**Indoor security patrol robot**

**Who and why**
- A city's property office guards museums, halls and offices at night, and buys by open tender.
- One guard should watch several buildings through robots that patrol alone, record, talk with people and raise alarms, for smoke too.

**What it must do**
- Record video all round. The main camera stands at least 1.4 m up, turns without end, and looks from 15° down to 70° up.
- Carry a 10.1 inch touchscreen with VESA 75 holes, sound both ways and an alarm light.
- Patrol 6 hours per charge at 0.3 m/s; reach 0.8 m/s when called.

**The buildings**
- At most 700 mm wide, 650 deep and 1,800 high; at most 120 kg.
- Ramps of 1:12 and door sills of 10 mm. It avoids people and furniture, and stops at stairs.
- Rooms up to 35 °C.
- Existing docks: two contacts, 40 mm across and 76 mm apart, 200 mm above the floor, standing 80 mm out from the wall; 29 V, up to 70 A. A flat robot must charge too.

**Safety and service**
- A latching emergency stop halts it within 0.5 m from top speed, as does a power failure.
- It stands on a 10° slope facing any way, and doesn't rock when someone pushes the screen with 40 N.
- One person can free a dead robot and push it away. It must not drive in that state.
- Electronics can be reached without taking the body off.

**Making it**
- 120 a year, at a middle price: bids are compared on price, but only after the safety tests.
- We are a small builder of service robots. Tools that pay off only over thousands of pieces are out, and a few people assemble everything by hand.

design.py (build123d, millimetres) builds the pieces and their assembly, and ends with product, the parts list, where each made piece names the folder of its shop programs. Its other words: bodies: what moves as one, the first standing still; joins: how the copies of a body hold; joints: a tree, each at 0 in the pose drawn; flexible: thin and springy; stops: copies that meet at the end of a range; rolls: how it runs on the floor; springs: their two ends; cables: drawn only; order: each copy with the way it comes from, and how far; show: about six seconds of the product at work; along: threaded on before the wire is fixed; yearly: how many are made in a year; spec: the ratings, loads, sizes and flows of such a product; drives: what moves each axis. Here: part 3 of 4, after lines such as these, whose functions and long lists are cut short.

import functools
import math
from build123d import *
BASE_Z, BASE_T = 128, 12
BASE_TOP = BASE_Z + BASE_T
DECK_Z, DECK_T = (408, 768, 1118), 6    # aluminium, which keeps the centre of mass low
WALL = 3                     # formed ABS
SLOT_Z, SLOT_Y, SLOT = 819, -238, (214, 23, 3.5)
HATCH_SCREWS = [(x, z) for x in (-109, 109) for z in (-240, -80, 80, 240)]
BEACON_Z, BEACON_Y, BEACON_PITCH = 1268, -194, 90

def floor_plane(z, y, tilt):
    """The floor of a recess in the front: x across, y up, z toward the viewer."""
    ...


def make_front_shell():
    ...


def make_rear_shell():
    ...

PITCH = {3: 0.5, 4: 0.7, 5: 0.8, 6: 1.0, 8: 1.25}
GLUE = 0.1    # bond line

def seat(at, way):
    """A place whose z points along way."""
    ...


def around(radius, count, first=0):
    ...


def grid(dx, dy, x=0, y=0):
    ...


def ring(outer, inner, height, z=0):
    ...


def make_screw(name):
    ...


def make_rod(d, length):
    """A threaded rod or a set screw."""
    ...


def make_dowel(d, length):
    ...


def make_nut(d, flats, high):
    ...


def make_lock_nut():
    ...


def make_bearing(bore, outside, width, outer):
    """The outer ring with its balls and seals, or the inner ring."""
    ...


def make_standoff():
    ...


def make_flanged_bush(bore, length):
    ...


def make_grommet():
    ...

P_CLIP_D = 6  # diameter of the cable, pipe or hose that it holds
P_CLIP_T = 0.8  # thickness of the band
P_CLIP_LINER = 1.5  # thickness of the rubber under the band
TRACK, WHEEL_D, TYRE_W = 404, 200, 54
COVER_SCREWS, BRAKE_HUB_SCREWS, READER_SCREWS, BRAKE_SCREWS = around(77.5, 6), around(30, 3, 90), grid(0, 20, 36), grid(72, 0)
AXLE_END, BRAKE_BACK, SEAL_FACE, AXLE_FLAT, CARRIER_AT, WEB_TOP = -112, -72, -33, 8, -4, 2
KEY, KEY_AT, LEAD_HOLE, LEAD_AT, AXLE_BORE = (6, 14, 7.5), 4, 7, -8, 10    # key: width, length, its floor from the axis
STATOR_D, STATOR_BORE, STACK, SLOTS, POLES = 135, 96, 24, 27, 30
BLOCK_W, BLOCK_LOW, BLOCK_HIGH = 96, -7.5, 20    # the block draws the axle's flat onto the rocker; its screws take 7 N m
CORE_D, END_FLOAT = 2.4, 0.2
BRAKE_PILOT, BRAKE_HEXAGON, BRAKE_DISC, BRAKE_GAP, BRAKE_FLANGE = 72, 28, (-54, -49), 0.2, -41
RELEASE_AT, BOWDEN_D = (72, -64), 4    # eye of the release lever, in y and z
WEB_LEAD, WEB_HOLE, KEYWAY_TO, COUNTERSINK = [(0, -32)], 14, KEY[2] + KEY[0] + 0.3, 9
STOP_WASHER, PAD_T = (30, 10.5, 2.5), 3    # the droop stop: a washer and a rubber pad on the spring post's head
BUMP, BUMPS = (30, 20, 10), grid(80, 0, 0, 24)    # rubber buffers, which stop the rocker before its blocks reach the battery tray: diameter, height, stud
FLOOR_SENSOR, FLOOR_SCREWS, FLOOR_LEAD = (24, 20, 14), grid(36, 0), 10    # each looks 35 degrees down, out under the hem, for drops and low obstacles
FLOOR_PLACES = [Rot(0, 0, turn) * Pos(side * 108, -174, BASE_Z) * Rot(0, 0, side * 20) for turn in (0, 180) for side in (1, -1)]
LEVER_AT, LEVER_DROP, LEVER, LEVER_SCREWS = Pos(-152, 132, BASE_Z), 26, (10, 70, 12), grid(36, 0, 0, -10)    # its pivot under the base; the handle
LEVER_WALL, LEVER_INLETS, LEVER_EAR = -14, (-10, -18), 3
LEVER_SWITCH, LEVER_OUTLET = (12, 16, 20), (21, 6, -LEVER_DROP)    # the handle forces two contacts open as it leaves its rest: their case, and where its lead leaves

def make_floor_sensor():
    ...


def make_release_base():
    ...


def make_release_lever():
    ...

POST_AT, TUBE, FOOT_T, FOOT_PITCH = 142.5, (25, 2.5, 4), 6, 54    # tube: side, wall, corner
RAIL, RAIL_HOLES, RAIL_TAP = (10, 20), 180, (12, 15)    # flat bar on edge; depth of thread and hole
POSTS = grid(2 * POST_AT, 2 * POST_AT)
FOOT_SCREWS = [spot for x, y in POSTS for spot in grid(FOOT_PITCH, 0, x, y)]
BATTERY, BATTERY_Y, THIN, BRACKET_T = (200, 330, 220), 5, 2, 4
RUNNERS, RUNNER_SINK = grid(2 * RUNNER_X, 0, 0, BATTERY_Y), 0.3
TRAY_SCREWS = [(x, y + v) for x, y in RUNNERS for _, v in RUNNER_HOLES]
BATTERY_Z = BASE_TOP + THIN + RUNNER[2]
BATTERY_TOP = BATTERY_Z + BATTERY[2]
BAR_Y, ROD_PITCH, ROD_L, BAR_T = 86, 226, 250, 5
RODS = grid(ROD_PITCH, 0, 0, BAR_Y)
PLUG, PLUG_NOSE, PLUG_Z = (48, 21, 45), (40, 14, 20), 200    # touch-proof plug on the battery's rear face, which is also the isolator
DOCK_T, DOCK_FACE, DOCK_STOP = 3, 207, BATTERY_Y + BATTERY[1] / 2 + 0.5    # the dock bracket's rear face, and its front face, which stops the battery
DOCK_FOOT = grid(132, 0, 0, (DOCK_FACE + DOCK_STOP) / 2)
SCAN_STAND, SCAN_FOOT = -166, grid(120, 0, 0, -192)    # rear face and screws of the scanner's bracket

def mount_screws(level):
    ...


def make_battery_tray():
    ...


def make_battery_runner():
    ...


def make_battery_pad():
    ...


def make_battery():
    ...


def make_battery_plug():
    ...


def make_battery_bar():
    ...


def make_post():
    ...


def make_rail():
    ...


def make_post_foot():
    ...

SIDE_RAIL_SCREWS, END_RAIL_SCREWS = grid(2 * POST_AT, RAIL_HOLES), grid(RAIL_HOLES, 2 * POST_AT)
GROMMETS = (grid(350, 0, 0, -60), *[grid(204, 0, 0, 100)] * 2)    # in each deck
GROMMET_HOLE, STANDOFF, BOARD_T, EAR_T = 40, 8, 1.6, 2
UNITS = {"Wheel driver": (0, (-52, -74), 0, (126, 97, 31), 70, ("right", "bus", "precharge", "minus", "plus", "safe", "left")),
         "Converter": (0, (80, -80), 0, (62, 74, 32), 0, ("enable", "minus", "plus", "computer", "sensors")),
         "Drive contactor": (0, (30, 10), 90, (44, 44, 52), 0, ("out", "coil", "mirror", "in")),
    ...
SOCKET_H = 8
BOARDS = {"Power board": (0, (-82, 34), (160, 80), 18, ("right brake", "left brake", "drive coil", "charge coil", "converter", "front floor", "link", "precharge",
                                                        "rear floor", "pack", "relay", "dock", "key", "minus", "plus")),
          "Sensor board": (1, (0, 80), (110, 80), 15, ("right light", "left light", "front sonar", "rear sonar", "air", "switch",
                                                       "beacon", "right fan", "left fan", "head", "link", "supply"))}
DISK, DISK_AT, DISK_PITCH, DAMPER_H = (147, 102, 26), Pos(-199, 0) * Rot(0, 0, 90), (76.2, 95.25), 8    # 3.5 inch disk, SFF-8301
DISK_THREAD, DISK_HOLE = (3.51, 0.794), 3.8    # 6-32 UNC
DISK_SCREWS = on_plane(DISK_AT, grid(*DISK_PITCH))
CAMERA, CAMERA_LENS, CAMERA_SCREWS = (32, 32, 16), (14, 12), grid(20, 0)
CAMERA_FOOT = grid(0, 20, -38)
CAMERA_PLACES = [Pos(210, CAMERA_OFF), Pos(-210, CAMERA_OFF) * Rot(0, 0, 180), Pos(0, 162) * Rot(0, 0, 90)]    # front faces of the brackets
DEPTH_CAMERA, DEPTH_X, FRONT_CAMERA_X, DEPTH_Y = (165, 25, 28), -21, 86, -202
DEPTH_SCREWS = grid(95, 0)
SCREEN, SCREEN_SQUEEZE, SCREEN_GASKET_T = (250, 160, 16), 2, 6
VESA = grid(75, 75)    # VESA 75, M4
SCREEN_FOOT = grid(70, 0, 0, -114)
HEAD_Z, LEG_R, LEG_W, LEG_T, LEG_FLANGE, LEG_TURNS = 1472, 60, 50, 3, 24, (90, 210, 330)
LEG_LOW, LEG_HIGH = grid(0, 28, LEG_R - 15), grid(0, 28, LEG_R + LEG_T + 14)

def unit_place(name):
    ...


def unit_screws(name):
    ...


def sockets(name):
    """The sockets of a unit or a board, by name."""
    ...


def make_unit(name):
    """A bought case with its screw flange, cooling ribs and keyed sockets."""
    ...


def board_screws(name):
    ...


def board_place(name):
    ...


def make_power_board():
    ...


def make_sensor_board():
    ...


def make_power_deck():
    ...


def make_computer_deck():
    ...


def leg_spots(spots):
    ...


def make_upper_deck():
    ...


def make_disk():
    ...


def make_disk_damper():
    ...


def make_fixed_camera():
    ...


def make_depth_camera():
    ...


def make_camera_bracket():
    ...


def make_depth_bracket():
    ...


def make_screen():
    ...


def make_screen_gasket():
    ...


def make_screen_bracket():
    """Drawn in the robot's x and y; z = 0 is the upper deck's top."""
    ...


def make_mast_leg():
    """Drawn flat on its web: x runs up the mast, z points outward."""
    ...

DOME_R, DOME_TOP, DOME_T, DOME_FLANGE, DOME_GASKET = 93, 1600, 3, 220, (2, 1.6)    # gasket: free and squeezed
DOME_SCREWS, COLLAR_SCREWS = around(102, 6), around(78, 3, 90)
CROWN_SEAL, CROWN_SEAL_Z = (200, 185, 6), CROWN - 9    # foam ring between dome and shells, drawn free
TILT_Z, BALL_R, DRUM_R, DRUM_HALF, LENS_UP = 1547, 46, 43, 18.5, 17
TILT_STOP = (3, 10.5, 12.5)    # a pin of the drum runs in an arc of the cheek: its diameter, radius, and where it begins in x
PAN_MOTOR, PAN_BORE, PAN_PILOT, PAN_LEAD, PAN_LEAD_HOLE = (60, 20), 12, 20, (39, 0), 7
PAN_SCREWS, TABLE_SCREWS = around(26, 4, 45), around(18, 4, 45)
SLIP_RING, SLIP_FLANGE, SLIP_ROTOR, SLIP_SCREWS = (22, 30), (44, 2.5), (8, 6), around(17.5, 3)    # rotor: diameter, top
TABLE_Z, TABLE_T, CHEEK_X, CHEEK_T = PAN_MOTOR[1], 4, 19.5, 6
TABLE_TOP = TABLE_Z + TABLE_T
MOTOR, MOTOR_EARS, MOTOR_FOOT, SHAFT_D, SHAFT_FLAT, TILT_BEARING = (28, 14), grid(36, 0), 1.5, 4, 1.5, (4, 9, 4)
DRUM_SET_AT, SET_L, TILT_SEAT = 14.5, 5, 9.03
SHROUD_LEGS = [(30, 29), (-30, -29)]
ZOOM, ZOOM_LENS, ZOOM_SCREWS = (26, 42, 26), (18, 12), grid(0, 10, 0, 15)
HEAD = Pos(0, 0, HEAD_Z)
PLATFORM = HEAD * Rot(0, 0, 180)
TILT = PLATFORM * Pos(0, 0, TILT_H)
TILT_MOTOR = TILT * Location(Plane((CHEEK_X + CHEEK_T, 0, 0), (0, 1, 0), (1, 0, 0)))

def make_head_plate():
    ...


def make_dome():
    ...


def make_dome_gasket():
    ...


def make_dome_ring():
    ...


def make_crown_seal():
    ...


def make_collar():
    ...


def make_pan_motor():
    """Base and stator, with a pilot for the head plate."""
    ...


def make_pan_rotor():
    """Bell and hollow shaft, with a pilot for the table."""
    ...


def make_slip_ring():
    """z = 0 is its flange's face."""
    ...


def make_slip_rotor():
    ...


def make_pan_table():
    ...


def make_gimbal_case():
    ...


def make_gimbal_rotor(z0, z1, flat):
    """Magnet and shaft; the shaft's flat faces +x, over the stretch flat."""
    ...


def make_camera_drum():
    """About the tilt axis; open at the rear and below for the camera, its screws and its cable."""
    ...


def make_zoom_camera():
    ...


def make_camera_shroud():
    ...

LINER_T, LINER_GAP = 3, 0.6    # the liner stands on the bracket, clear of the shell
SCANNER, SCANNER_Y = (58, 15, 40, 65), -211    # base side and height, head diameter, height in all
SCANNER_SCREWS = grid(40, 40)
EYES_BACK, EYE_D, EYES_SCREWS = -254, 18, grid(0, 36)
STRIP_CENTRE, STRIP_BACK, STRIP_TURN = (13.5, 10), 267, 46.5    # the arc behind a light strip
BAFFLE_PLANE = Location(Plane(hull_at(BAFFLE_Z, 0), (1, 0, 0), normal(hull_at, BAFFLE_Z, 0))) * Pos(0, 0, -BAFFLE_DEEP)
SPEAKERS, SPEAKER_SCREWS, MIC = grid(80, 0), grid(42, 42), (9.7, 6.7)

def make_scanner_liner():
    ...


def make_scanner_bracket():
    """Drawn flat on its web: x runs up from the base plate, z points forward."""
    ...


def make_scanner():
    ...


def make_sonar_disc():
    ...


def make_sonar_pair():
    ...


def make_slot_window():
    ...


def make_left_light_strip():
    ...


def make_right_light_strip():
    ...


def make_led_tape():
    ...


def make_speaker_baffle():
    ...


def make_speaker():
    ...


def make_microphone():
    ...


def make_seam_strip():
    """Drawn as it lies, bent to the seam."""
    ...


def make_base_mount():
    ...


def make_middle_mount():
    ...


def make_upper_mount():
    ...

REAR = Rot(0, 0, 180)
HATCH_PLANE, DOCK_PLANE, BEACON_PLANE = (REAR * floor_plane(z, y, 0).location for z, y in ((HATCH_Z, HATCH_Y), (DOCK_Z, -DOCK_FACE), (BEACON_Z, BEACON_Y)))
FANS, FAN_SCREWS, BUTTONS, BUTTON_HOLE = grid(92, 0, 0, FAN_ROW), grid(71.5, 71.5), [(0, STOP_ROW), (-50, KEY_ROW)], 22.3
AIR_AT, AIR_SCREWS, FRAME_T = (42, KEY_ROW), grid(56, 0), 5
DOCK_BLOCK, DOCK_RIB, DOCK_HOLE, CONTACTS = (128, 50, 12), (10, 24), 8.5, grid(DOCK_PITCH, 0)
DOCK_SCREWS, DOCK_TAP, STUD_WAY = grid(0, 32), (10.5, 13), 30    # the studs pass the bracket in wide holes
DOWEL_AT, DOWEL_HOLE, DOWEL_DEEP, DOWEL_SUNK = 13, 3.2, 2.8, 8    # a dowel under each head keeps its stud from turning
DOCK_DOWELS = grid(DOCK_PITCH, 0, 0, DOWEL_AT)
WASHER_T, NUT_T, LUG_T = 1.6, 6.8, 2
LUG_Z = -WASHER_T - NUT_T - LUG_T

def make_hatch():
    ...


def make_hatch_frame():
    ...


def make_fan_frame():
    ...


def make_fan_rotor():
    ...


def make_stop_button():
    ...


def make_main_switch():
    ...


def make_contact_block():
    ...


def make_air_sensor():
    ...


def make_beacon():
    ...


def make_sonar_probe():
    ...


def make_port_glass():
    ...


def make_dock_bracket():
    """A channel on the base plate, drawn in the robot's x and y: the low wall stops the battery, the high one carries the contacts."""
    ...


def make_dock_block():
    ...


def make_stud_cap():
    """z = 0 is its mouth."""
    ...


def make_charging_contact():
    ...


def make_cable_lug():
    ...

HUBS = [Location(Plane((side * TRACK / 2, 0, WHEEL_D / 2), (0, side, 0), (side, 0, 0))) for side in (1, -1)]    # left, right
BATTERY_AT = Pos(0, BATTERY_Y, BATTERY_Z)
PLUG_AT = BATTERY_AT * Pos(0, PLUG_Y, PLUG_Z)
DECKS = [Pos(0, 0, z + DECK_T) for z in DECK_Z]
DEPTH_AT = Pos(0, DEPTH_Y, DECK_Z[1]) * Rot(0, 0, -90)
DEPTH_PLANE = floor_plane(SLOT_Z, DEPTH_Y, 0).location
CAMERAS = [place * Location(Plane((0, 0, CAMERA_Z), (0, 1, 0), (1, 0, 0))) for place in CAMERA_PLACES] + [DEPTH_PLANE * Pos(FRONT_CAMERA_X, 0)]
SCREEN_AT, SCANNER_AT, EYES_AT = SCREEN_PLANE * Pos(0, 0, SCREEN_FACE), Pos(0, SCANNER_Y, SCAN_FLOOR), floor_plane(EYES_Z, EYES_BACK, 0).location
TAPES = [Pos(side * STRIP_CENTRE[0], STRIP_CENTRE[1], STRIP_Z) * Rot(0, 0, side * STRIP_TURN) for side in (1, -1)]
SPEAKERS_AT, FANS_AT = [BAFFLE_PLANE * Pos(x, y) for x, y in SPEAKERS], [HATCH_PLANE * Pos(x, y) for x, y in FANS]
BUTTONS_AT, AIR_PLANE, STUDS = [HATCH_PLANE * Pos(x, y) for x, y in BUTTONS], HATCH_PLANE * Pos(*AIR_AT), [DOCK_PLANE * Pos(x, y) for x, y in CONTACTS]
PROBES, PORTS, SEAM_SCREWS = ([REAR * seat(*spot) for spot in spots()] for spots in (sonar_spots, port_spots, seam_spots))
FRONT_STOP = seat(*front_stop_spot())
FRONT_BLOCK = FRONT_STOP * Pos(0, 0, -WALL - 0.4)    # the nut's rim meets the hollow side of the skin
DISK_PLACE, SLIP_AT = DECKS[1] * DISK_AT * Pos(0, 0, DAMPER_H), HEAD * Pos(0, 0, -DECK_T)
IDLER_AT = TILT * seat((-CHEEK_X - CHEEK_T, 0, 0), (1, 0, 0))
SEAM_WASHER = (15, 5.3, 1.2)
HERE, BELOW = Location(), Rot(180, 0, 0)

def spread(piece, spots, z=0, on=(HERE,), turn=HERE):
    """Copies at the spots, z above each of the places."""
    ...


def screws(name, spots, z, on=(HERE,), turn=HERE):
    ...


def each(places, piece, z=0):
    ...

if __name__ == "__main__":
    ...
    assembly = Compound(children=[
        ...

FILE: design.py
        *each(FLOOR_PLACES, make_floor_sensor()),  # Floor sensor
        *screws("ISO4762 M4x8", FLOOR_SCREWS, -EAR_T, FLOOR_PLACES, BELOW),  # Floor sensor screw
        LEVER_AT * make_release_base(),  # Release base-1
        LEVER_AT * make_release_lever(),  # Release lever-1
        *screws("ISO4762 M5x10", LEVER_SCREWS, -LEVER_EAR, [LEVER_AT], BELOW),  # Release screw
        Pos(0, 0, BASE_TOP) * make_battery_tray(),  # Battery tray-1
        *spread(make_battery_runner(), RUNNERS, BASE_TOP + THIN),  # Battery runner
        *screws("ISO10642 M4x16", TRAY_SCREWS, BATTERY_Z - RUNNER_SINK),  # Tray screw
        BATTERY_AT * make_battery(),  # Battery-1
        PLUG_AT * make_battery_plug(),  # Battery plug-1
        *spread(make_rod(6, ROD_L), RODS, BASE_Z + 5 + ROD_L),  # Battery rod
        Pos(0, BAR_Y, BATTERY_TOP) * make_battery_pad(),  # Battery pad-1
        Pos(0, BAR_Y, BATTERY_TOP + PAD_T) * make_battery_bar(),  # Battery bar-1
        *spread(make_lock_nut(), RODS, BATTERY_TOP + PAD_T + BAR_T),  # Battery nut
        *spread(make_post_foot(), POSTS, BASE_TOP),  # Post foot
        *spread(make_post(), POSTS, BASE_TOP + FOOT_T),  # Post
        *each([Rot(0, 0, turn) * Pos(0, -POST_AT, z) for z in DECK_Z for turn in (0, 90, 180, 270)], make_rail(), -RAIL[1] / 2),  # Rail
        *screws("ISO4762 M8x16", FOOT_SCREWS, BASE_TOP + FOOT_T),  # Foot screw
        Pos(0, 0, DECK_Z[0]) * make_power_deck(),  # Power deck-1
        Pos(0, 0, DECK_Z[1]) * make_computer_deck(),  # Computer deck-1
        Pos(0, 0, DECK_Z[2]) * make_upper_deck(),  # Upper deck-1
        *screws("ISO4762 M5x16", SIDE_RAIL_SCREWS, 0, DECKS[:2]) + screws("ISO4762 M5x16", END_RAIL_SCREWS, 0, DECKS[2:]),  # Deck screw
        *[grommet for place, spots in zip(DECKS, GROMMETS) for grommet in spread(make_grommet(), spots, -DECK_T, [place])],  # Grommet
        unit_place("Wheel driver") * make_unit("Wheel driver"),  # Wheel driver-1
        unit_place("Converter") * make_unit("Converter"),  # Converter-1
        unit_place("Drive contactor") * make_unit("Drive contactor"),  # Drive contactor-1
        unit_place("Charge contactor") * make_unit("Charge contactor"),  # Charge contactor-1
        unit_place("Charge diode") * make_unit("Charge diode"),  # Charge diode-1
        unit_place("Safety relay") * make_unit("Safety relay"),  # Safety relay-1
        unit_place("Fuse block") * make_unit("Fuse block"),  # Fuse block-1
        unit_place("Minus bar") * make_unit("Minus bar"),  # Minus bar-1
        unit_place("Computer") * make_unit("Computer"),  # Computer-1
        unit_place("Inertial sensor") * make_unit("Inertial sensor"),  # Inertial sensor-1
        unit_place("Router") * make_unit("Router"),  # Router-1
        unit_place("Network switch") * make_unit("Network switch"),  # Network switch-1
        unit_place("Amplifier") * make_unit("Amplifier"),  # Amplifier-1
        unit_place("Head driver") * make_unit("Head driver"),  # Head driver-1
        *[screw for name in UNITS for screw in screws("ISO4762 M4x8", unit_screws(name), EAR_T, [unit_place(name)])],  # Unit screw
        *[post for name in BOARDS for post in spread(make_standoff(), board_screws(name), -STANDOFF, [board_place(name)])],  # Standoff
        board_place("Power board") * make_power_board(),  # Power board-1
        board_place("Sensor board") * make_sensor_board(),  # Sensor board-1
        *[screw for name in BOARDS for screw in screws("ISO4762 M3x6", board_screws(name), BOARD_T, [board_place(name)])],  # Board screw
        DISK_PLACE * make_disk(),  # Disk-1
        *spread(make_disk_damper(), DISK_SCREWS, 0, DECKS[1:2]),  # Disk damper
        *screws("UNC 3.51x9.5", DISK_SCREWS, DECK_Z[1], turn=BELOW),  # Disk screw
        DEPTH_AT * make_depth_bracket(),  # Depth bracket-1
        *screws("ISO4762 M5x10", grid(RAIL_HOLES, 0, 0, -POST_AT), DECK_Z[1] + THIN),  # Depth bracket screw
        DEPTH_PLANE * Pos(DEPTH_X, 0) * make_depth_camera(),  # Depth camera-1
        *screws("ISO4762 M3x6", DEPTH_SCREWS, -THIN, [DEPTH_PLANE * Pos(DEPTH_X, 0)], BELOW),  # Depth camera screw
        *each(CAMERA_PLACES, make_camera_bracket(), DECK_Z[2] + DECK_T),  # Camera bracket
        *screws("ISO4762 M4x8", CAMERA_FOOT, DECK_Z[2] + DECK_T + THIN, CAMERA_PLACES),  # Camera bracket screw
        *each(CAMERAS, make_fixed_camera()),  # Fixed camera
        *screws("ISO4762 M3x6", CAMERA_SCREWS, -THIN, CAMERAS, BELOW),  # Camera screw
        DECKS[2] * make_screen_bracket(),  # Screen bracket-1
        *screws("ISO4762 M4x10", SCREEN_FOOT, BRACKET_T, DECKS[2:]),  # Screen bracket screw
        SCREEN_AT * make_screen(),  # Screen-1
        SCREEN_AT * make_screen_gasket(),  # Screen gasket-1
        *screws("ISO4762 M4x10", VESA, -SCREEN[2] - BRACKET_T, [SCREEN_AT], BELOW),  # Screen screw
        *each([DECKS[2] * Rot(0, 0, turn) * Location(Plane((LEG_R, 0, 0), (0, 0, 1), (1, 0, 0))) for turn in LEG_TURNS], make_mast_leg()),  # Mast leg
        *screws("ISO4762 M4x10", leg_spots(LEG_LOW), LEG_T, DECKS[2:]),  # Mast foot screw
        *screws("ISO4762 M4x10", leg_spots(LEG_HIGH), -DECK_T - LEG_T, [HEAD], BELOW),  # Mast head screw
        HEAD * Pos(0, 0, -DECK_T) * make_head_plate(),  # Head plate-1
        HEAD * make_pan_motor(),  # Pan motor-1
        *screws("ISO4762 M3x10", PAN_SCREWS, -DECK_T, [HEAD], BELOW),  # Pan motor screw
        HEAD * Pos(*PAN_LEAD) * make_flanged_bush(PAN_LEAD_HOLE - 2, DECK_T + 1),  # Head bush-1
        PLATFORM * make_pan_rotor(),  # Pan rotor-1
        SLIP_AT * make_slip_ring(),  # Slip ring-1
        SLIP_AT * make_slip_rotor(),  # Slip rotor-1
        *screws("ISO4762 M4x8", SLIP_SCREWS, -SLIP_FLANGE[1], [SLIP_AT], BELOW),  # Slip ring screw
        HEAD * ring(PAN_BORE + 0.2, SLIP_ROTOR[0] - 0.2, SLIP_ROTOR[1] - 1),  # Drive sleeve-1
        PLATFORM * make_pan_table(),  # Pan table-1
        *screws("ISO4762 M3x8", TABLE_SCREWS, TABLE_TOP, [PLATFORM]),  # Table screw
        TILT_MOTOR * make_gimbal_case(),  # Gimbal motor-1
        *screws("TAPPING 2.2x6.5", MOTOR_EARS, MOTOR_FOOT, [TILT_MOTOR]),  # Gimbal motor screw
        TILT_MOTOR * make_gimbal_rotor(-15, 13, (-15, -7)),  # Tilt rotor-1
        TILT * make_camera_drum(),  # Camera drum-1
        TILT * seat((DRUM_SET_AT, 8, 0), (0, 1, 0)) * ring(4, 3, 4, -4),  # Drum insert-1
        TILT * seat((DRUM_SET_AT, SHAFT_FLAT + SET_L, 0), (0, 1, 0)) * make_rod(3, SET_L),  # Set screw-1
        IDLER_AT * make_bearing(*TILT_BEARING, True),  # Tilt bearing outer ring-1
        IDLER_AT * make_bearing(*TILT_BEARING, False),  # Tilt bearing inner ring-1
        IDLER_AT * Pos(0, 0, -0.5) * make_dowel(SHAFT_D, 16),  # Tilt pin-1
        TILT * seat((-TILT_STOP[2], -TILT_STOP[1], 0), (-1, 0, 0)) * make_dowel(TILT_STOP[0], 12),  # Tilt stop pin-1
        TILT * make_zoom_camera(),  # Zoom camera-1
        *screws("ISO4762 M3x6", ZOOM_SCREWS, LENS_UP - ZOOM[2] / 2 - 3, [TILT], BELOW),  # Zoom camera screw
        PLATFORM * make_camera_shroud(),  # Camera shroud-1
        *screws("TAPPING 2.9x13", SHROUD_LEGS, TABLE_Z, [PLATFORM], BELOW),  # Shroud screw
        PLATFORM * make_collar(),  # Collar-1
        *screws("TAPPING 2.9x13", COLLAR_SCREWS, TABLE_Z, [PLATFORM], BELOW),  # Collar screw
        HEAD * make_dome_gasket(),  # Dome gasket-1
        HEAD * make_dome(),  # Dome-1
        HEAD * Pos(0, 0, DOME_GASKET[1] + DOME_T) * make_dome_ring(),  # Dome ring-1
        *screws("ISO4762 M3x16", DOME_SCREWS, -DECK_T, [HEAD], BELOW),  # Dome screw
        Pos(0, 0, CROWN_SEAL_Z) * make_crown_seal(),  # Crown seal-1
        Location(Plane((0, SCAN_STAND, BASE_TOP), (0, 0, 1), (0, -1, 0))) * make_scanner_bracket(),  # Scanner bracket-1
        *screws("ISO4762 M5x20", SCAN_FOOT, BASE_Z, turn=BELOW),  # Scanner bracket screw
        HERE * make_scanner_liner(),  # Scanner liner-1
        SCANNER_AT * make_scanner(),  # Scanner-1
        *screws("ISO4762 M3x12", SCANNER_SCREWS, -LINER_T - BRACKET_T, [SCANNER_AT], BELOW),  # Scanner screw
        HERE * make_front_shell(),  # Front shell-1
        *each([HERE, REAR], make_seam_strip()),  # Seam strip
        floor_plane(SLOT_Z, SLOT_Y, 0).location * Pos(0, 0, -WALL - GLUE - THIN) * make_slot_window(),  # Slot window-1
        HERE * make_sonar_disc(),  # Sonar disc-1
        EYES_AT * make_sonar_pair(),  # Sonar pair-1
        *screws("TAPPING 2.9x9.5", EYES_SCREWS, -THIN, [EYES_AT], BELOW),  # Sonar screw
        HERE * make_left_light_strip(),  # Left light strip-1
        HERE * make_right_light_strip(),  # Right light strip-1
        *each(TAPES, make_led_tape()),  # LED tape
        BAFFLE_PLANE * make_speaker_baffle(),  # Speaker baffle-1
        *each(SPEAKERS_AT, make_speaker()),  # Speaker
        *screws("TAPPING 2.9x9.5", SPEAKER_SCREWS, -THIN, SPEAKERS_AT, BELOW),  # Speaker screw
        BAFFLE_PLANE * make_microphone(),  # Microphone-1
        *each([HERE, REAR], make_base_mount()),  # Base mount
        *each([HERE, REAR], make_middle_mount()),  # Middle mount
        *each([HERE, REAR], make_upper_mount()),  # Upper mount
        *[screw for level, z in enumerate((BASE_Z, *DECK_Z[1:])) for screw in screws("TAPPING 4.8x22", mount_screws(level), z, turn=BELOW)],  # Mount screw
        *each(SEAM_SCREWS, ring(6, 5, 8, -8), -WALL - 2 * GLUE),  # Mount insert
        REAR * make_rear_shell(),  # Rear shell-1
        *each(SEAM_SCREWS, ring(*SEAM_WASHER)),  # Seam washer
        *each(SEAM_SCREWS, make_screw("ISO7380 M5x12"), SEAM_WASHER[2]),  # Seam screw
        *each(PORTS, make_port_glass(), -WALL),  # Port glass
        *each(PROBES, make_sonar_probe(), 0.35),  # Sonar probe
        BEACON_PLANE * make_beacon(),  # Beacon-1
        *screws("ISO4762 M4x10", grid(BEACON_PITCH, 0), -WALL, [BEACON_PLANE], BELOW),  # Beacon screw
        Pos(0, 0, BASE_TOP) * make_dock_bracket(),  # Dock bracket-1
        *screws("ISO4762 M6x12", DOCK_FOOT, BASE_TOP + DOCK_T),  # Dock bracket screw
        DOCK_PLANE * make_dock_block(),  # Dock block-1
        *screws("ISO4762 M4x12", DOCK_SCREWS, -DOCK_T, [DOCK_PLANE], BELOW),  # Dock block screw
        *spread(make_dowel(3, 10), DOCK_DOWELS, DOCK_BLOCK[2] - DOWEL_SUNK, [DOCK_PLANE]),  # Contact dowel
        *each(STUDS, make_charging_contact(), DOCK_BLOCK[2]),  # Charging contact
        *each(STUDS, ring(16, 8.4, WASHER_T), -WASHER_T),  # Contact washer
        *each(STUDS, make_nut(8, 13, NUT_T), LUG_Z + LUG_T) + each(STUDS, make_nut(8, 13, NUT_T), LUG_Z - NUT_T),  # Contact nut
        *each(STUDS, make_cable_lug(), LUG_Z),  # Cable lug
        *each(STUDS, make_stud_cap(), LUG_Z - 1),  # Stud cap
        HATCH_PLANE * Pos(0, 0, -WALL - GLUE - FRAME_T) * make_hatch_frame(),  # Hatch frame-1
        HATCH_PLANE * make_hatch(),  # Hatch-1
        *screws("ISO7380 M4x10", HATCH_SCREWS, THIN, [HATCH_PLANE]),  # Hatch screw
        *each(FANS_AT, make_fan_frame()),  # Fan frame
        *each(FANS_AT, make_fan_rotor()),  # Fan rotor
        *screws("TAPPING 4.8x13", FAN_SCREWS, THIN, FANS_AT),  # Fan screw
        *each([BUTTONS_AT[0] * Pos(0, 0, THIN), FRONT_STOP], make_stop_button()),  # Stop button
        BUTTONS_AT[1] * Pos(0, 0, THIN) * make_main_switch(),  # Key switch-1
        *each([*BUTTONS_AT, FRONT_BLOCK], make_contact_block()),  # Contact block
        AIR_PLANE * make_air_sensor(),  # Air sensor-1
        *screws("ISO7380 M3x8", AIR_SCREWS, THIN, [AIR_PLANE]),  # Air sensor screw
    ])


# ---- Harness
def at(place, x=0, y=0, z=0):
    return (place * Pos(x, y, z)).position

def plug(name, use):
    if name in BOARDS:
        return at(board_place(name), *sockets(name)[use], BOARD_T)
    return at(unit_place(name), *sockets(name)[use], UNITS[name][3][2] + SOCKET_H)


def over(point):
    return point.X, point.Y


def riser(side, k=None, level=1):
    """One of the nine places round the middle of a deck's grommet, or its middle."""
    x, y = GROMMETS[level][side > 0]
    return (x, y) if k is None else (x + around(11, 9)[k][0], y + around(11, 9)[k][1])


def lead(d, *way, colour="black", shift=(0, 0, 0)):
    """A cable by its corners. The way holds points, heights to rise or sink to, places at the same height, and the body
    that carries the cable from there on; a point after a height is reached from straight above or below."""
    corners, body = [], "frame"
    for before, step in zip((None, *way), way):
        last = corners[-1][1] if corners else None
        if isinstance(step, str):
            body = step
        elif isinstance(step, (int, float)):
            corners.append((body, Vector(last.X, last.Y, step)))
        elif len(tuple(step)) == 2:
            corners.append((body, Vector(*step, last.Z)))
        else:
            point = Vector(step)
            if isinstance(before, (int, float)):
                corners.append((body, Vector(point.X, point.Y, last.Z)))
            corners.append((body, point))
    runs = [(b - a).normalized() for (_, a), (_, b) in zip(corners, corners[1:])]
    through = [(*corners[0], runs[0])]
    for (body, corner), come, go in zip(corners[1:], runs, runs[1:]):
        reach = max(3.3 * d * math.tan(math.radians(come.get_angle(go)) / 2), 1)
        through += [(body, corner - come * reach, come), (body, corner + go * reach, go)]
    return {"d": d, "finish": f"{colour} rubber", "through": [[body, xyz(point + shift), xyz(run, 3)] for body, point, run in through + [(*corners[-1], runs[-1])]]}


def pair(*way):
    """A red and a black core side by side."""
    return [lead(1.6, *way, colour=colour, shift=(v, v, v)) for colour, v in (("red", 0.6), ("black", -0.6))]


def motor_leads(d, *way, encoder=None):
    """Three phases and the encoder's lead side by side; encoder is the latter's way, if that differs."""
    step = (d + 0.1) / 2
    return [lead(d, *route, colour=colour, shift=tuple(step * v for v in shift)) for colour, shift, route in (
        ("yellow", (1, 1, 1), way), ("green", (1, -1, -1), way), ("blue", (-1, 1, -1), way), ("black", (-1, -1, 1), encoder or way))]


def xyz(vector, digits=2):
    return [round(v, digits) + 0 for v in vector]


def hub_leads(hub, side, name):
    """Through the bush in the carrier's web, the hollow axle and its seal, the P-clip and the wheel's well; the level run above the wheel gives with the rocker."""
    web, clip = WEB_LEAD[0][1] - 1.5, (BLOCK_W / 2 + P_CLIP_T + P_CLIP_LINER + P_CLIP_D / 2, WHEEL_D / 2)
    inside = [at(hub, 0, web, 9), at(hub, 0, web, LEAD_AT), at(hub, 0, 1.5, LEAD_AT), at(hub, 0, 1.5, -30), at(hub, z=-70), at(hub, z=AXLE_END - 24),
              (side * 66, *clip), (side * 116, *clip), (side * 148, 63), 250, "frame", riser(side, 2, 0), 500 + 6 * side, plug("Wheel driver", name)]
    return motor_leads(CORE_D, "rocker", at(hub, 0, -STATOR_BORE / 2, 9), *inside, encoder=["rocker", at(hub, 35, -14, 9), at(hub, 35, web, 9), *inside])


def harness():
    power, sensors = functools.partial(plug, "Power board"), functools.partial(plug, "Sensor board")
    computer, switch = functools.partial(plug, "Computer"), functools.partial(plug, "Network switch")
    fuse, minus, relay = functools.partial(plug, "Fuse block"), functools.partial(plug, "Minus bar"), functools.partial(plug, "Safety relay")
    behind = lambda place, z, far=18: (at(place, z=z), at(place, z=z - far))
    aloft = lambda x, y: over(at(PLATFORM, x, y))
    lugs, poles = [at(stud, 0, 34, LUG_Z - 3) for stud in STUDS], [at(PLUG_AT, x, 0, PLUG[2]) for x in (10, -10, -20)]
    probes = [behind(probe, -19.6, 22) for probe in PROBES]
    slip, wires = at(SLIP_AT, z=-SLIP_RING[1]).Z, HEAD_Z + TABLE_TOP + 4
    cables = [
        lead(8, poles[0], 540, fuse("battery"), colour="red"),
        lead(8, poles[1], 550, minus("battery")),
        lead(3, poles[2], 478, power("pack"), colour="grey"),
        lead(8, lugs[0], 570, plug("Charge contactor", "in"), colour="red"),
        lead(8, lugs[1], 590, minus("charge")),
        lead(8, plug("Charge contactor", "out"), 520, plug("Charge diode", "in"), colour="red"),
        lead(8, plug("Charge diode", "out"), 532, fuse("charge"), colour="red"),
        lead(2.5, plug("Charge contactor", "in") + (-4.5, 4, 0), 488, power("dock"), colour="red"),
        lead(5, fuse("drive"), 505, plug("Drive contactor", "in"), colour="red"),
        lead(5, plug("Drive contactor", "out"), 498, plug("Wheel driver", "plus"), colour="red"),
        lead(5, minus("drive"), 514, plug("Wheel driver", "minus")),
        lead(2.5, power("precharge"), 466, plug("Wheel driver", "precharge"), colour="red"),
        lead(3.5, fuse("converter"), 492, plug("Converter", "plus"), colour="red"),
        lead(3.5, minus("converter"), 486, plug("Converter", "minus")),
        lead(2.5, fuse("board"), 468, power("plus"), colour="red"),
        lead(2.5, minus("board"), 460, power("minus")),
        lead(3, power("converter"), 474, plug("Converter", "enable")),
        lead(3, power("drive coil"), 525, plug("Drive contactor", "coil")),
        lead(3, power("charge coil"), 531, plug("Charge contactor", "coil")),
        lead(3.5, power("relay"), 544, relay("board"), colour="yellow"),
        lead(3, relay("driver"), 558, plug("Wheel driver", "safe"), colour="yellow"),
        lead(3, relay("mirror"), 510, plug("Drive contactor", "mirror"), colour="yellow"),
        lead(3.5, at(LEVER_AT, *LEVER_OUTLET), (-108, 138), (-108, 66), 290, riser(-1, 4, 0), 552, relay("stop") + (-3.6, 0, 0), colour="yellow"),
        lead(3.5, *behind(FRONT_BLOCK, -45), 620, (185, -165), over(relay("stop") + (3.6, 0, 0)), relay("stop") + (3.6, 0, 0), colour="yellow"),
        # The hatch's leads hang in loops that let it come 250 off the shell before a plug is drawn
        lead(3.5, *behind(BUTTONS_AT[0], -45), 605, (26, 156), 735, relay("stop"), colour="yellow"),
        lead(3.5, *behind(BUTTONS_AT[1], -45), 585, (110, 156), 728, power("key")),
        lead(3, *behind(AIR_PLANE, -21, 30), 600, (-20, 158), 822, sensors("air"), colour="grey"),
        lead(5, plug("Converter", "computer"), 640, riser(1, 4), 905, computer("supply"), colour="red"),
        lead(5, plug("Converter", "sensors"), 650, riser(-1), 846, sensors("supply"), colour="red"),
        lead(4, power("link"), 630, riser(-1, 2), 884, computer("board"), colour="grey"),
        lead(4, plug("Wheel driver", "bus"), 660, riser(-1, 8), 892, computer("bus"), colour="grey"),
        lead(3.5, at(SCANNER_AT, 0, SCANNER[0] / 2, 8), (0, -164.5), 700, riser(1, 5), 913, computer("scanner"), colour="grey"),
        lead(4, *behind(DEPTH_PLANE * Pos(DEPTH_X, 0), 0, 35), 878, computer("depth"), colour="grey"),
        lead(4, at(DISK_PLACE, DISK[0] / 2, 0, 13), at(DISK_PLACE, DISK[0] / 2 + 20, 0, 13), 880, computer("disk"), colour="grey"),
        lead(3, plug("Inertial sensor", "link"), 872, computer("inertial"), colour="grey"),
        lead(5, computer("screen"), 921, riser(1, 7), 1186, (85, 0), at(SCREEN_AT, 85, -30, -SCREEN[2] - 40), at(SCREEN_AT, 85, -30, -SCREEN[2] - 8)),
        lead(4, computer("network"), 929, riser(1, 6), 1180, (86, -62), 1210, switch("computer"), colour="blue"),
        lead(4, computer("sensors"), 900, sensors("link"), colour="grey"),
        lead(4, computer("audio"), 908, riser(-1, 5), 1178, plug("Amplifier", "link")),
        lead(4, *behind(CAMERAS[0], 0, 115), (95, -69), over(switch("left")), switch("left"), colour="blue"),
        lead(4, *behind(CAMERAS[1], 0, 115), (-95, -69), over(switch("right")), switch("right"), colour="blue"),
        lead(4, *behind(CAMERAS[2], 0, 60), (-84, 60), (-84, -60), 1255, switch("rear"), colour="blue"),
        lead(4, *behind(CAMERAS[3], 0, 35), 960, riser(1, 8), 1240, (90, -64), 1270, switch("front"), colour="blue"),
        lead(4, plug("Router", "link"), 1183, switch("router"), colour="blue"),
        lead(3, sensors("switch"), 940, riser(-1, 4), 1192, (-135, 40), (-95, -72), over(switch("supply")), switch("supply"), colour="red"),
        lead(3, sensors("head"), 948, riser(1, 2), 1203, plug("Head driver", "link")),
        lead(3, *behind(BEACON_PLANE, 0), (-70, 176), 960, sensors("beacon")),
        lead(3, *behind(EYES_AT, -8, 60), over(sensors("front sonar")), sensors("front sonar"), colour="grey"),
        lead(3, *probes[0], (-200, 150), (-120, 178), 832, sensors("rear sonar"), colour="grey"),
        lead(3, *probes[0], (-190, 165), *probes[2][::-1], colour="grey", shift=(0, 0, -4)),
        lead(3, *probes[2], (-70, 218, 285), (70, 218, 285), *probes[3][::-1], colour="grey", shift=(0, 0, 4)),
        lead(3, *probes[3], (190, 165), *probes[1][::-1], colour="grey", shift=(0, 0, -4)),
        *pair(*behind(BAFFLE_PLANE, 0, 60), (-95, -70, 1310), (-95, 0), over(plug("Amplifier", "microphone")), plug("Amplifier", "microphone")),
        *motor_leads(1, plug("Head driver", "pan"), 1250, PAN_LEAD, HEAD_Z + 4.5, (PAN_MOTOR[0] / 2 - 0.5, 0)),
        # To the slip ring, and from its rotor on
        lead(3, switch("zoom"), 1290, (0, -4), slip, colour="blue"),
        *motor_leads(1, plug("Head driver", "tilt"), 1256, (3, 4), slip + 0.5),
        lead(3, "platform", at(PLATFORM, 0, 1.8, SLIP_ROTOR[1]), wires, aloft(0, 35), "camera", TILT_Z + LENS_UP, aloft(0, 24.5), colour="blue"),
        *motor_leads(1, "platform", at(PLATFORM, 0, -2, SLIP_ROTOR[1] - 0.5), wires, aloft(10, -28), aloft(32.5, -28), aloft(32.5, 0), TILT_Z - MOTOR[0] / 2)]
    for k, (side, name) in enumerate(((1, "left"), (-1, "right"))):
        front, rear = (at(FLOOR_PLACES[n], z=BASE_T + 2) for n in (k, 3 - k))
        inlet = at(LEVER_AT, 0, LEVER_WALL, LEVER_INLETS[k])
        cables += hub_leads(HUBS[k], side, name) + [
            lead(3.5, "rocker", at(HUBS[k], side * 25, 45, -64), 265, "frame", riser(side, 7, 0), 480 + 4 * k, power(f"{name} brake")),
            lead(BOWDEN_D, "rocker", at(HUBS[k], 0, *RELEASE_AT), (side * 116, 0), "frame", (side * 116, 66), inlet.Z, (inlet.X, 80), inlet),
            lead(3, front, 232, (side * 116, -110), riser(side, 4 if side > 0 else 0, 0), 490 + 4 * k, power("front floor") + (side * 2, 0, 0), colour="grey"),
            lead(3, rear, 482 + 4 * k, power("rear floor") + (side * 2, 0, 0), colour="grey"),
            *pair(at(TAPES[k], 0, 3 - STRIP_BACK), at(TAPES[k], 0, 33 - STRIP_BACK), (side * 183, -100), over(sensors(f"{name} light")), sensors(f"{name} light")),
            *pair(at(FANS_AT[k], 0, 40, -12), 925, (side * 88, 172), 720, (side * 105, 172), 852 + 4 * k, sensors(f"{name} fan")),
            *pair(*behind(SPEAKERS_AT[1 - k], -32, 14), (-100, -75, 1320 + 5 * k), (-100, 0), over(plug("Amplifier", name)), plug("Amplifier", name))]
    return cables


# ---- Lists for the product
def made(finish, material, *names):
    return {name: {"folder": name.lower().replace(" ", "_"), "material": material, "finish": finish} for name in names}


def standard(name, *pieces):
    return {piece: {"bought": name} for piece in pieces}


def unit(name, grams, finish="black plastic", material="ABS", threads=None):
    return {"bought": name, "grams": grams, "finish": finish, "material": material, **({"threads": threads} if threads else {})}


def tapped(d, spots, z0, z1, male=False, pitch=None):
    return [{"male": male, "d": d, "pitch": pitch or PITCH[d], "from": [x, y, z0], "to": [x, y, z1]} for x, y in spots]


def unified(spots, z0, z1, male=False):
    return tapped(DISK_THREAD[0], spots, z0, z1, male, DISK_THREAD[1])


def copies(name, count, nth=1):
    """The nth lot of so many copies."""
    return [f"{name}-{k}" for k in range((nth - 1) * count + 1, nth * count + 1)]


def put(names, way=None, travel=0):
    return {"put": [names] if isinstance(names, str) else names, **({"from": xyz(way, 4), "travel": travel} if way else {})}


def fetch(names, *moves):
    return {"put": names, "path": [list(move) for move in moves]}


def group(name, *steps):
    return {"group": name, "steps": list(steps)}


def out(place, sense=1):
    """The way that a place's z points."""
    return tuple((at(place, z=1) - at(place)) * sense)


def hinge(name, on, moves, point, axis, **words):
    return {"name": name, "type": "hinge", "on": on, "moves": moves, "at": xyz(point), "axis": xyz(axis), **words}


def castor_axle(place, c):
    return at(place, 0, c["trail"], c["d"] / 2 - c["high"])


ABOVE, UNDER, AHEAD, BEHIND, LEFT, RIGHT = (0, 0, 1), (0, 0, -1), (0, -1, 0), (0, 1, 0), (1, 0, 0), (-1, 0, 0)
SIDES = ((1, "left"), (2, "right"))


def turning(n):
    """What turns with a drive wheel."""
    return ([f"{name}-{n}" for name in ("Hub rim", "Hub magnets", "Tyre", "Inner cover", "Outer cover", "Encoder ring", "Shaft seal", "Brake hub", "Brake disc",
                                        "Inboard bearing outer ring", "Outboard bearing outer ring")]
            + copies("Inner cover screw", 6, n) + copies("Outer cover screw", 6, n) + copies("Brake disc screw", 3, n))


def standing(n):
    """What of a hub rides on the rocker."""
    return ([f"{name}-{n}" for name in ("Hub axle", "Axle key", "Stator carrier", "Lead bush", "Wire seal", "Lead sleeve", "Hub stator", "Encoder reader", "Brake body", "Axle block",
                                        "Inboard bearing inner ring", "Outboard bearing inner ring", "Lead clip band", "Lead clip liner", "Lead clip washer", "Lead clip screw")]
            + [copy for name, count in (("Reader screw", 2), ("Brake screw", 2), ("Axle dowel", 2), ("Axle washer", 4), ("Axle screw", 4)) for copy in copies(name, count, n)])


def hub_steps(n, side):
    """The bearings are pressed into the covers; the inner one then guides the magnets along the axle and over the stator."""
    outer, inner = out(HUBS[n - 1]), out(HUBS[n - 1], -1)
    rings = lambda name: [f"{name} bearing inner ring-{n}", f"{name} bearing outer ring-{n}"]
    return [group(f"{side} rim", put(f"Hub rim-{n}"), put(f"Hub magnets-{n}", outer, 45), put(f"Tyre-{n}", outer, 60)),
            group(f"{side} rotor", put(f"Inner cover-{n}"), put(rings("Inboard"), outer, 15), put(f"Shaft seal-{n}", inner, 15),
                  put([f"Brake {part}-{n}" for part in ("hub", "disc", "body")], inner, 20), put(copies("Brake disc screw", 3, n), outer, 30),
                  put(f"@{side} rim", outer, 60), put(copies("Inner cover screw", 6, n), inner, 20)),
            group(f"{side} lid", put(f"Outer cover-{n}"), put(rings("Outboard"), inner, 15), put(f"Encoder ring-{n}", inner, 15)),
            group(f"{side} hub", put(f"Hub axle-{n}"), put([f"Axle key-{n}", f"Lead sleeve-{n}"], UNDER, 15), put(f"Stator carrier-{n}", outer, 40), put(f"Lead bush-{n}", inner, 20), put(f"Hub stator-{n}", outer, 45),
                  put(f"Encoder reader-{n}", outer, 25), put(copies("Reader screw", 2, n), outer, 30), put(f"@{side} rotor", inner, 145), put(f"@{side} lid", outer, 20),
                  put(copies("Outer cover screw", 6, n), outer, 20), put(f"Axle block-{n}", inner, 45), put(copies("Brake screw", 2, n), inner, 60),
                  put(f"Wire seal-{n}", inner, 15), put([f"Lead clip band-{n}", f"Lead clip liner-{n}"], BEHIND, 10), put(f"Lead clip washer-{n}", BEHIND, 15),
                  put(f"Lead clip screw-{n}", BEHIND, 15))]


def castor_steps(end):
    return [put([f"{end} castor {part}-1" for part in ("plate", "fork", "wheel")], UNDER, 20), put(copies(f"{end} castor screw", 4), UNDER, 15)]


def deck_steps(level, name):
    """A deck with its grommets, its units and its board."""
    fixings = [UNITS[unit][0] for unit in UNITS for _ in unit_screws(unit)]
    steps = [put(f"{name}-1"), put(copies("Grommet", 2, level + 1), ABOVE, 12), put([f"{unit}-1" for unit in UNITS if UNITS[unit][0] == level], ABOVE, 20),
             put([f"Unit screw-{k}" for k, deck in enumerate(fixings, 1) if deck == level], ABOVE, 12)]
    for n, board in enumerate(BOARDS, 1):
        if BOARDS[board][0] == level:
            steps += [put(copies("Standoff", 4, n), ABOVE, 12), put(f"{board}-1", ABOVE, 12), put(copies("Board screw", 4, n), ABOVE, 12)]
    return steps


def slide_in(name, level):
    """A loaded deck goes in from the side, lifted over its rail."""
    return [fetch([f"@{name}"], (0, 0, 15), (480, 0, 0)), *[fetch(copies("Deck screw", 2, 2 * level + n), (0, 0, 30), (x, 0, 0)) for n, x in ((1, -160), (2, 160))]]


def camera_steps(n):
    return [put(f"Fixed camera-{n}", out(CAMERAS[n - 1]), 15), put(copies("Camera screw", 2, n), out(CAMERAS[n - 1], -1), 12)]


STEEL, SHEET_STEEL, ALU, SHEET_ALU = "mild steel S235", "steel DC01", "aluminium 6061-T6", "aluminium 5052-H32"
HUB_MOTOR, GIMBAL_MOTOR = "frameless outer-rotor motor 146 x 24, 24 V 200 W, 8 N m, with Hall sensors", "gimbal motor 28 x 14 with magnetic encoder, 12 V 3 W, 0.03 N m"
ENCODER, FAN = "magnetic ring encoder 56 x 46, 4096 lines, 5 V", "fan 80 mm with screw bosses, 12 V 2 W"
BRAKE = "power-off disc brake 103 mm with floating disc, 24 V 20 W, 16 N m, with release lever for a Bowden cable"
HOLLOW_MOTOR = "hollow gimbal motor 60 x 20 on two ball bearings, with absolute encoder, 12 V 6 W, 0.15 N m"
SLIP, RELEASE = "capsule slip ring 22 mm, 18 ways of 2 A, for Ethernet", "parking brake lever for two Bowden cables, locks past centre, with interlock switch, two forced break contacts 24 V 1 A"
P_CLIP = "P-clip 6 mm, band 12 wide, rubber-lined steel, M5"
WIDE_CASTOR = "wide swivel castor 100 x 45, polyurethane, plate with M8 holes, 150 kg"
MOUNTS = [f"{level} mount-{n}" for level in ("Base", "Middle", "Upper") for n in (1, 2)]
BONDED = ["Seam strip-1", "Seam strip-2", "Slot window-1", "Sonar disc-1", "Left light strip-1", "Right light strip-1", "Speaker baffle-1", *MOUNTS]
RAIL_POSTS = ((1, 3), (3, 4), (2, 4), (1, 2))

product = {
    "name": "Security patrol robot",
    "yearly": 120,
    "pieces": {
        **made("white paint", "ABS", "Front shell", "Rear shell"),
        **made("white paint", "PA12", "Scanner liner"),
        **made("#c9c9cd paint", "PA12", "Sonar disc"),
        **made("#8a8c90 paint", "PETG", "Collar"),
        **made("#2a2a2d paint", "PA12", "Camera shroud", "Camera drum"),
        **made("black plastic", "PETG", "Speaker baffle"),
        **made("black plastic", "ABS", "Base mount", "Middle mount", "Upper mount"),
        **made("white plastic", "PA12", "Pan table"),
        **made("#1fb0cf plastic", "resin", "Left light strip", "Right light strip"),
        **made("black plastic", "acrylic", "Slot window"),    # smoked acrylic, which looks black and lets the cameras see
        **made("clear", "acrylic", "Port glass"),
        **made("white paint", SHEET_ALU, "Hatch"),
        **made("aluminium", SHEET_ALU, "Hatch frame", "Dome ring", "Power deck", "Computer deck", "Upper deck", "Head plate", "Mast leg"),
        **made("#2a2a2d paint", STEEL, "Base plate", "Post", "Rail", "Post foot"),
        **made("zinc steel", STEEL, "Screen bracket", "Scanner bracket", "Dock bracket", "Battery bar", "Rocker", "Hub rim"),
        **made("zinc steel", SHEET_STEEL, "Battery tray", "Camera bracket", "Depth bracket"),
        **made("blackened steel", "steel C45", "Hub axle"),
        **made("aluminium", ALU, "Stator carrier", "Axle block", "Rocker hanger", "Spring seat", "Spring guide"),
        **made("black anodised aluminium", ALU, "Inner cover", "Outer cover"),
        **made("steel", "spring steel", "Rocker spring"),
        **made("black rubber", "rubber EPDM", "Battery pad", "Droop pad", "Dome gasket"),
        **made("white plastic", "acetal (POM)", "Battery runner"),
        **made("black foam", "foam", "Screen gasket", "Crown seal"),
        **made("#3a2a20 plastic", "phenolic laminate", "Dock block"),
        **made("nickel", "copper", "Charging contact"),
        **made("green plastic", "FR4", "Power board", "Sensor board"),
        "Hub stator": unit(HUB_MOTOR, 1350, "copper", "electrical steel"),
        "Hub magnets": unit(HUB_MOTOR, 390, "nickel", "neodymium magnet"),
        "Tyre": unit("solid rubber tyre band 200 x 54 for a 164 rim", 600, "black rubber", "rubber NR"),
        "Encoder ring": unit(ENCODER, 25, "dark grey plastic", "ferrite"),
        "Encoder reader": unit(ENCODER, 8),
        "Brake body": unit(BRAKE, 1300, "blackened steel", "steel", tapped(6, BRAKE_SCREWS, BRAKE_BACK, BRAKE_BACK + 13)),
        "Brake hub": unit(BRAKE, 300, "steel", "steel", tapped(4, BRAKE_HUB_SCREWS, SEAL_FACE, BRAKE_FLANGE)),
        "Brake disc": unit(BRAKE, 110, "steel", "steel"),
        "Release base": unit(RELEASE, 60, material="PA6-GF30"),
        "Release lever": unit(RELEASE, 25, "#c0281e paint", "aluminium"),
        "Shaft seal": unit("radial shaft seal 20 x 35 x 7, NBR", 7, "black rubber", "rubber NBR"),
        "Wire seal": unit("rubber wire seal for a 10 mm bore, four cores of 2.4", 1, "black rubber", "rubber NBR"),
        "Lead sleeve": unit("silicone sleeve 7.2 x 6.2, 7.5 long", 0.1, "white rubber", "silicone"),
        "Lead bush": unit("flanged plain bush 12 x 14 x 9, flange 20, plastic", 0.8, "dark grey plastic", "filled pa6 with solid lubricant"),
        "Lead clip band": unit(P_CLIP, 4.4, "zinc steel", "zinc steel"),
        "Lead clip liner": {**unit(P_CLIP, 0.7, "black rubber", "rubber"), "flexible": True},
        "Axle key": unit("parallel key DIN 6885 A 6 x 6 x 14", 4, "steel", "steel C45"),
        **{f"{end} castor {part}": unit(WIDE_CASTOR, grams, finish, material) for end in ("Front", "Rear")
           for part, grams, finish, material in (("plate", 300, "zinc steel", "steel"), ("fork", 380, "blackened steel", "steel"), ("wheel", 220, "black plastic", "polyurethane"))},
        "Rocker bush": unit("flanged plain bush 10 x 12 x 7, flange 18, plastic", 0.56, "dark grey plastic", "filled pa6 with solid lubricant"),
        "Rocker pin": unit("grooved clevis pin 10 x 50 for E-clip 8, hardened", 34, "zinc steel", "steel C45"),
        "Spring post": unit("shoulder screw 10 x 80, M8, ISO 7379, 12.9", 64, "blackened steel", "alloy steel 12.9", tapped(8, [(0, 0)], 0, 13, True)),
        "Stop washer": unit("large washer ISO 7093 for M10, 30 x 2.5", 12, "zinc steel", "steel"),
        "Seam washer": unit("large washer ISO 7093 for M5, 15 x 1.2", 1.5, "zinc steel", "steel"),
        "Bump pad": unit("rubber buffer 30 x 20, 70 Shore A, with M8 x 10 stud", 30, "black rubber", "rubber NR", tapped(8, [(0, 0)], 0, BUMP[2], True)),
        "Floor sensor": unit("time-of-flight range sensor, 8 x 8 zones, RS485 24 V 0.5 W", 15),
        "Battery": unit("LiFePO4 battery 25.6 V 80 Ah, rated for charging at 70 A, with protection board, thermistor, 125 A fuse, RS485 and touch-proof socket", 20000, "#27486e paint", "steel"),
        "Battery plug": unit("touch-proof battery plug 120 A with signal pins, for 16 mm2", 110, "#c0281e plastic", "PC"),
        "Wheel driver": unit("dual servo driver for hub motors, 24 V, 15 A rated and 30 A peak each, CAN, safe torque off", 480, "black anodised aluminium", "aluminium"),
        "Converter": unit("DC converter 24 V to 12 V 20 A with enable input", 300, "aluminium", "aluminium"),
        "Drive contactor": unit("DC contactor 100 A with mirror contact, coil 24 V 6 W", 200),
        "Charge contactor": unit("DC contactor 100 A, coil 24 V 6 W", 190),
        "Charge diode": unit("ideal diode module 100 A 40 V", 140, "black anodised aluminium", "aluminium"),
        "Safety relay": unit("two-channel safety relay with monitored reset, 24 V 2 W, three contacts of 6 A", 160, "#e0b400 plastic", "PA6"),
        "Fuse block": unit("fuse block 32 V with cover: 100 A, 60 A, 15 A and 5 A", 120),
        "Minus bar": unit("covered bus bar 150 A, five ways", 90),
        "Computer": unit("fanless computer, four cores, 16 GB, 128 GB, 12 V 90 W", 3400, "dark grey paint", "aluminium"),
        "Inertial sensor": unit("inertial sensor, nine axes, USB 5 V", 30, "aluminium", "aluminium"),
        "Router": unit("WLAN and 4G router with two aerials, PoE 6 W", 260, "dark grey paint", "steel"),
        "Network switch": unit("PoE network switch, seven ports, 12 V 40 W", 280, "dark grey paint", "steel"),
        "Amplifier": unit("USB sound unit with amplifier 2 x 3 W and microphone input, 5 V", 70),
        "Head driver": unit("two-axis gimbal driver 12 V 2 A, RS485", 60),
        "Disk": unit("hard disk 3.5 inch 4 TB, 12 V 6 W", 650, "aluminium", "aluminium", unified(grid(*DISK_PITCH), 0, 6)),
        "Disk damper": unit("rubber buffer 10 x 8, 6-32 UNC stud and thread", 2, "black rubber", "rubber NR", unified([(0, 0)], 0, 5) + unified([(0, 0)], DAMPER_H, DAMPER_H + 4.5, True)),
        "Disk screw": unit("socket cap screw 6-32 UNC x 3/8", 1.2, "zinc steel", "steel", unified([(0, 0)], 0, -9.5, True)),
        "Grommet": unit("push-in rubber grommet for a 40 mm hole, bore 32, 6 mm panel", 8, "black rubber", "rubber EPDM"),
        "Standoff": unit("brass board spacer M3 x 8, male and female", 1.78, "brass", "brass", tapped(3, [(0, 0)], 0, -6, True) + tapped(3, [(0, 0)], STANDOFF, 2)),
        "Depth camera": unit("depth camera 165 x 25 x 28, USB 5 V 2.5 W", 180, threads=tapped(3, DEPTH_SCREWS, 0, 6)),
        "Fixed camera": unit("network camera 1080p with night vision, PoE 3 W", 45, threads=tapped(3, CAMERA_SCREWS, 0, 6)),
        "Zoom camera": unit("zoom camera block 1080p with night vision, PoE 4 W", 60, threads=tapped(3, ZOOM_SCREWS, LENS_UP - ZOOM[2] / 2, LENS_UP - ZOOM[2] / 2 + 5)),
        "Screen": unit("touchscreen 10.1 inch 1080p, USB-C 12 V 8 W, VESA 75", 950, "#30343c plastic", "steel", tapped(4, VESA, -SCREEN[2], -SCREEN[2] + 7)),
        "Scanner": unit("laser scanner 10 m, USB 5 V 2.5 W", 160, threads=tapped(3, SCANNER_SCREWS, 0, 7)),
        "Gimbal motor": unit(GIMBAL_MOTOR, 26, "black anodised aluminium", "aluminium"),
        "Pan motor": unit(HOLLOW_MOTOR, 95, "black anodised aluminium", "aluminium", tapped(3, PAN_SCREWS, 0, 5.5)),
        "Pan rotor": unit(HOLLOW_MOTOR, 70, "black anodised aluminium", "aluminium", tapped(3, TABLE_SCREWS, PAN_MOTOR[1], PAN_MOTOR[1] - 5.5)),
        "Head bush": unit("flanged plain bush 5 x 7 x 7, flange 13, plastic", 0.3, "dark grey plastic", "filled pa6 with solid lubricant"),
        "Slip ring": unit(SLIP, 22),
        "Slip rotor": unit(SLIP, 6),
        "Drive sleeve": unit("silicone sleeve 12.2 x 7.8, 5 long", 0.4, "white rubber", "silicone"),
        "Tilt rotor": unit(GIMBAL_MOTOR, 11, "steel", "steel"),
        "Seam strip": unit("flexible PVC H-section for 3 mm panels, 1480 long", 90, "white plastic", "PVC"),
        "Dome": unit("clear camera dome 186 mm with flange", 300, "clear", "PC"),
        "Sonar pair": unit("ultrasonic range sensor, two transducers, RS485 12 V", 25),
        "Sonar probe": unit("ultrasonic range sensor for a 22 mm hole, RS485 12 V", 15, "#d8d8da plastic"),
        "LED tape": unit("LED tape 12 V 3 W, 175 long", 8, "white plastic", "polyimide"),
        "Speaker": unit("speaker 52 mm, 4 ohm 5 W", 110, "blackened steel", "steel"),
        "Microphone": unit("electret microphone 9.7 x 6.7", 1, "aluminium", "aluminium"),
        "Beacon": unit("red and blue LED alarm light 12 V 6 W", 60, "#c0281e plastic", "PC", tapped(4, grid(BEACON_PITCH, 0), 0, 9)),
        "Cable lug": unit("tube lug 16 mm2, M8", 14, "tin", "copper"),
        "Stud cap": unit("push-on insulating cap for an M8 nut", 2, material="LDPE"),
        "Fan frame": unit(FAN, 43.5, material="PBT-GF30"),
        "Fan rotor": unit(FAN, 30, "dark grey plastic", "PBT-GF30"),
        "Stop button": unit("emergency stop head 22 mm, 40 mm mushroom, twist release", 35, "#c0281e plastic", "PA6", tapped(22, [(0, 0)], 0, -15, True, 1.5)),
        "Key switch": unit("key switch head 22 mm with key", 60, "chrome", "zinc", tapped(22, [(0, 0)], 0, -15, True, 1.5)),
        "Contact block": unit("contact block, two poles, 24 V 6 A, with mounting nut M22", 30, "dark grey plastic", "PA6", tapped(22, [(0, 0)], 0, -15, pitch=1.5)),
        "Air sensor": unit("air sensor for temperature, humidity, dust, smoke and flame, RS485 12 V", 60, threads=tapped(3, AIR_SCREWS, 0, -7)),
        **standard("BEARING 6004", "Inboard bearing inner ring", "Inboard bearing outer ring"),
        **standard("BEARING 6003", "Outboard bearing inner ring", "Outboard bearing outer ring"),
        **standard("BEARING 684", "Tilt bearing inner ring", "Tilt bearing outer ring"),
        **standard("ISO2338 3x10", "Contact dowel"),
        **standard("ISO2338 3x12", "Tilt stop pin"),
        **standard("ISO2338 4x16", "Tilt pin"),
        **standard("ISO2338 5x20", "Axle dowel"),
        **standard("DIN6799 8", "Pin clip"),
        **standard("ISO4026 M3x5", "Set screw"),
        **standard("ROD M6x250", "Battery rod"),
        **standard("ISO7040 M6", "Battery nut"),
        "Contact nut": {"bought": "ISO4032 M8", "finish": "brass", "material": "brass"},
        **standard("ISO7089 M5", "Lead clip washer"),
        **standard("ISO7089 M8", "Contact washer", "Axle washer"),
        **standard("INSERT M3x4", "Drum insert"),
        **standard("INSERT M5x8", "Mount insert"),
        # The screws of hubs, running gear and frame and the set screw take medium threadlocker, those next to ABS or PC none
        **standard("ISO4762 M3x6", "Board screw", "Depth camera screw", "Camera screw", "Zoom camera screw"),
        **standard("ISO4762 M3x8", "Table screw"),
        **standard("ISO4762 M3x10", "Pan motor screw"),
        **standard("ISO4762 M3x12", "Scanner screw"),
        **standard("ISO4762 M3x16", "Dome screw"),
        **standard("ISO4762 M3x20", "Reader screw"),
        **standard("ISO4762 M4x8", "Unit screw", "Camera bracket screw", "Floor sensor screw", "Slip ring screw"),
        **standard("ISO4762 M4x10", "Beacon screw", "Screen screw", "Screen bracket screw", "Mast foot screw", "Mast head screw"),
        **standard("ISO4762 M4x12", "Dock block screw"),
        **standard("ISO4762 M4x20", "Brake disc screw"),
        **standard("ISO4762 M5x10", "Depth bracket screw", "Lead clip screw", "Release screw"),
        **standard("ISO4762 M5x16", "Deck screw"),
        **standard("ISO4762 M5x20", "Scanner bracket screw"),
        **standard("ISO4762 M6x12", "Dock bracket screw"),
        **standard("ISO4762 M6x16", "Hanger screw"),
        **standard("ISO4762 M6x20", "Seat screw"),
        **standard("ISO4762 M6x55", "Brake screw"),
        **standard("ISO4762 M8x12", "Front castor screw", "Rear castor screw"),
        **standard("ISO4762 M8x16", "Foot screw"),
        **standard("ISO4762 M8x40", "Axle screw"),
        **standard("ISO10642 M4x16", "Inner cover screw", "Outer cover screw", "Tray screw"),
        **standard("ISO7380 M3x8", "Air sensor screw"),
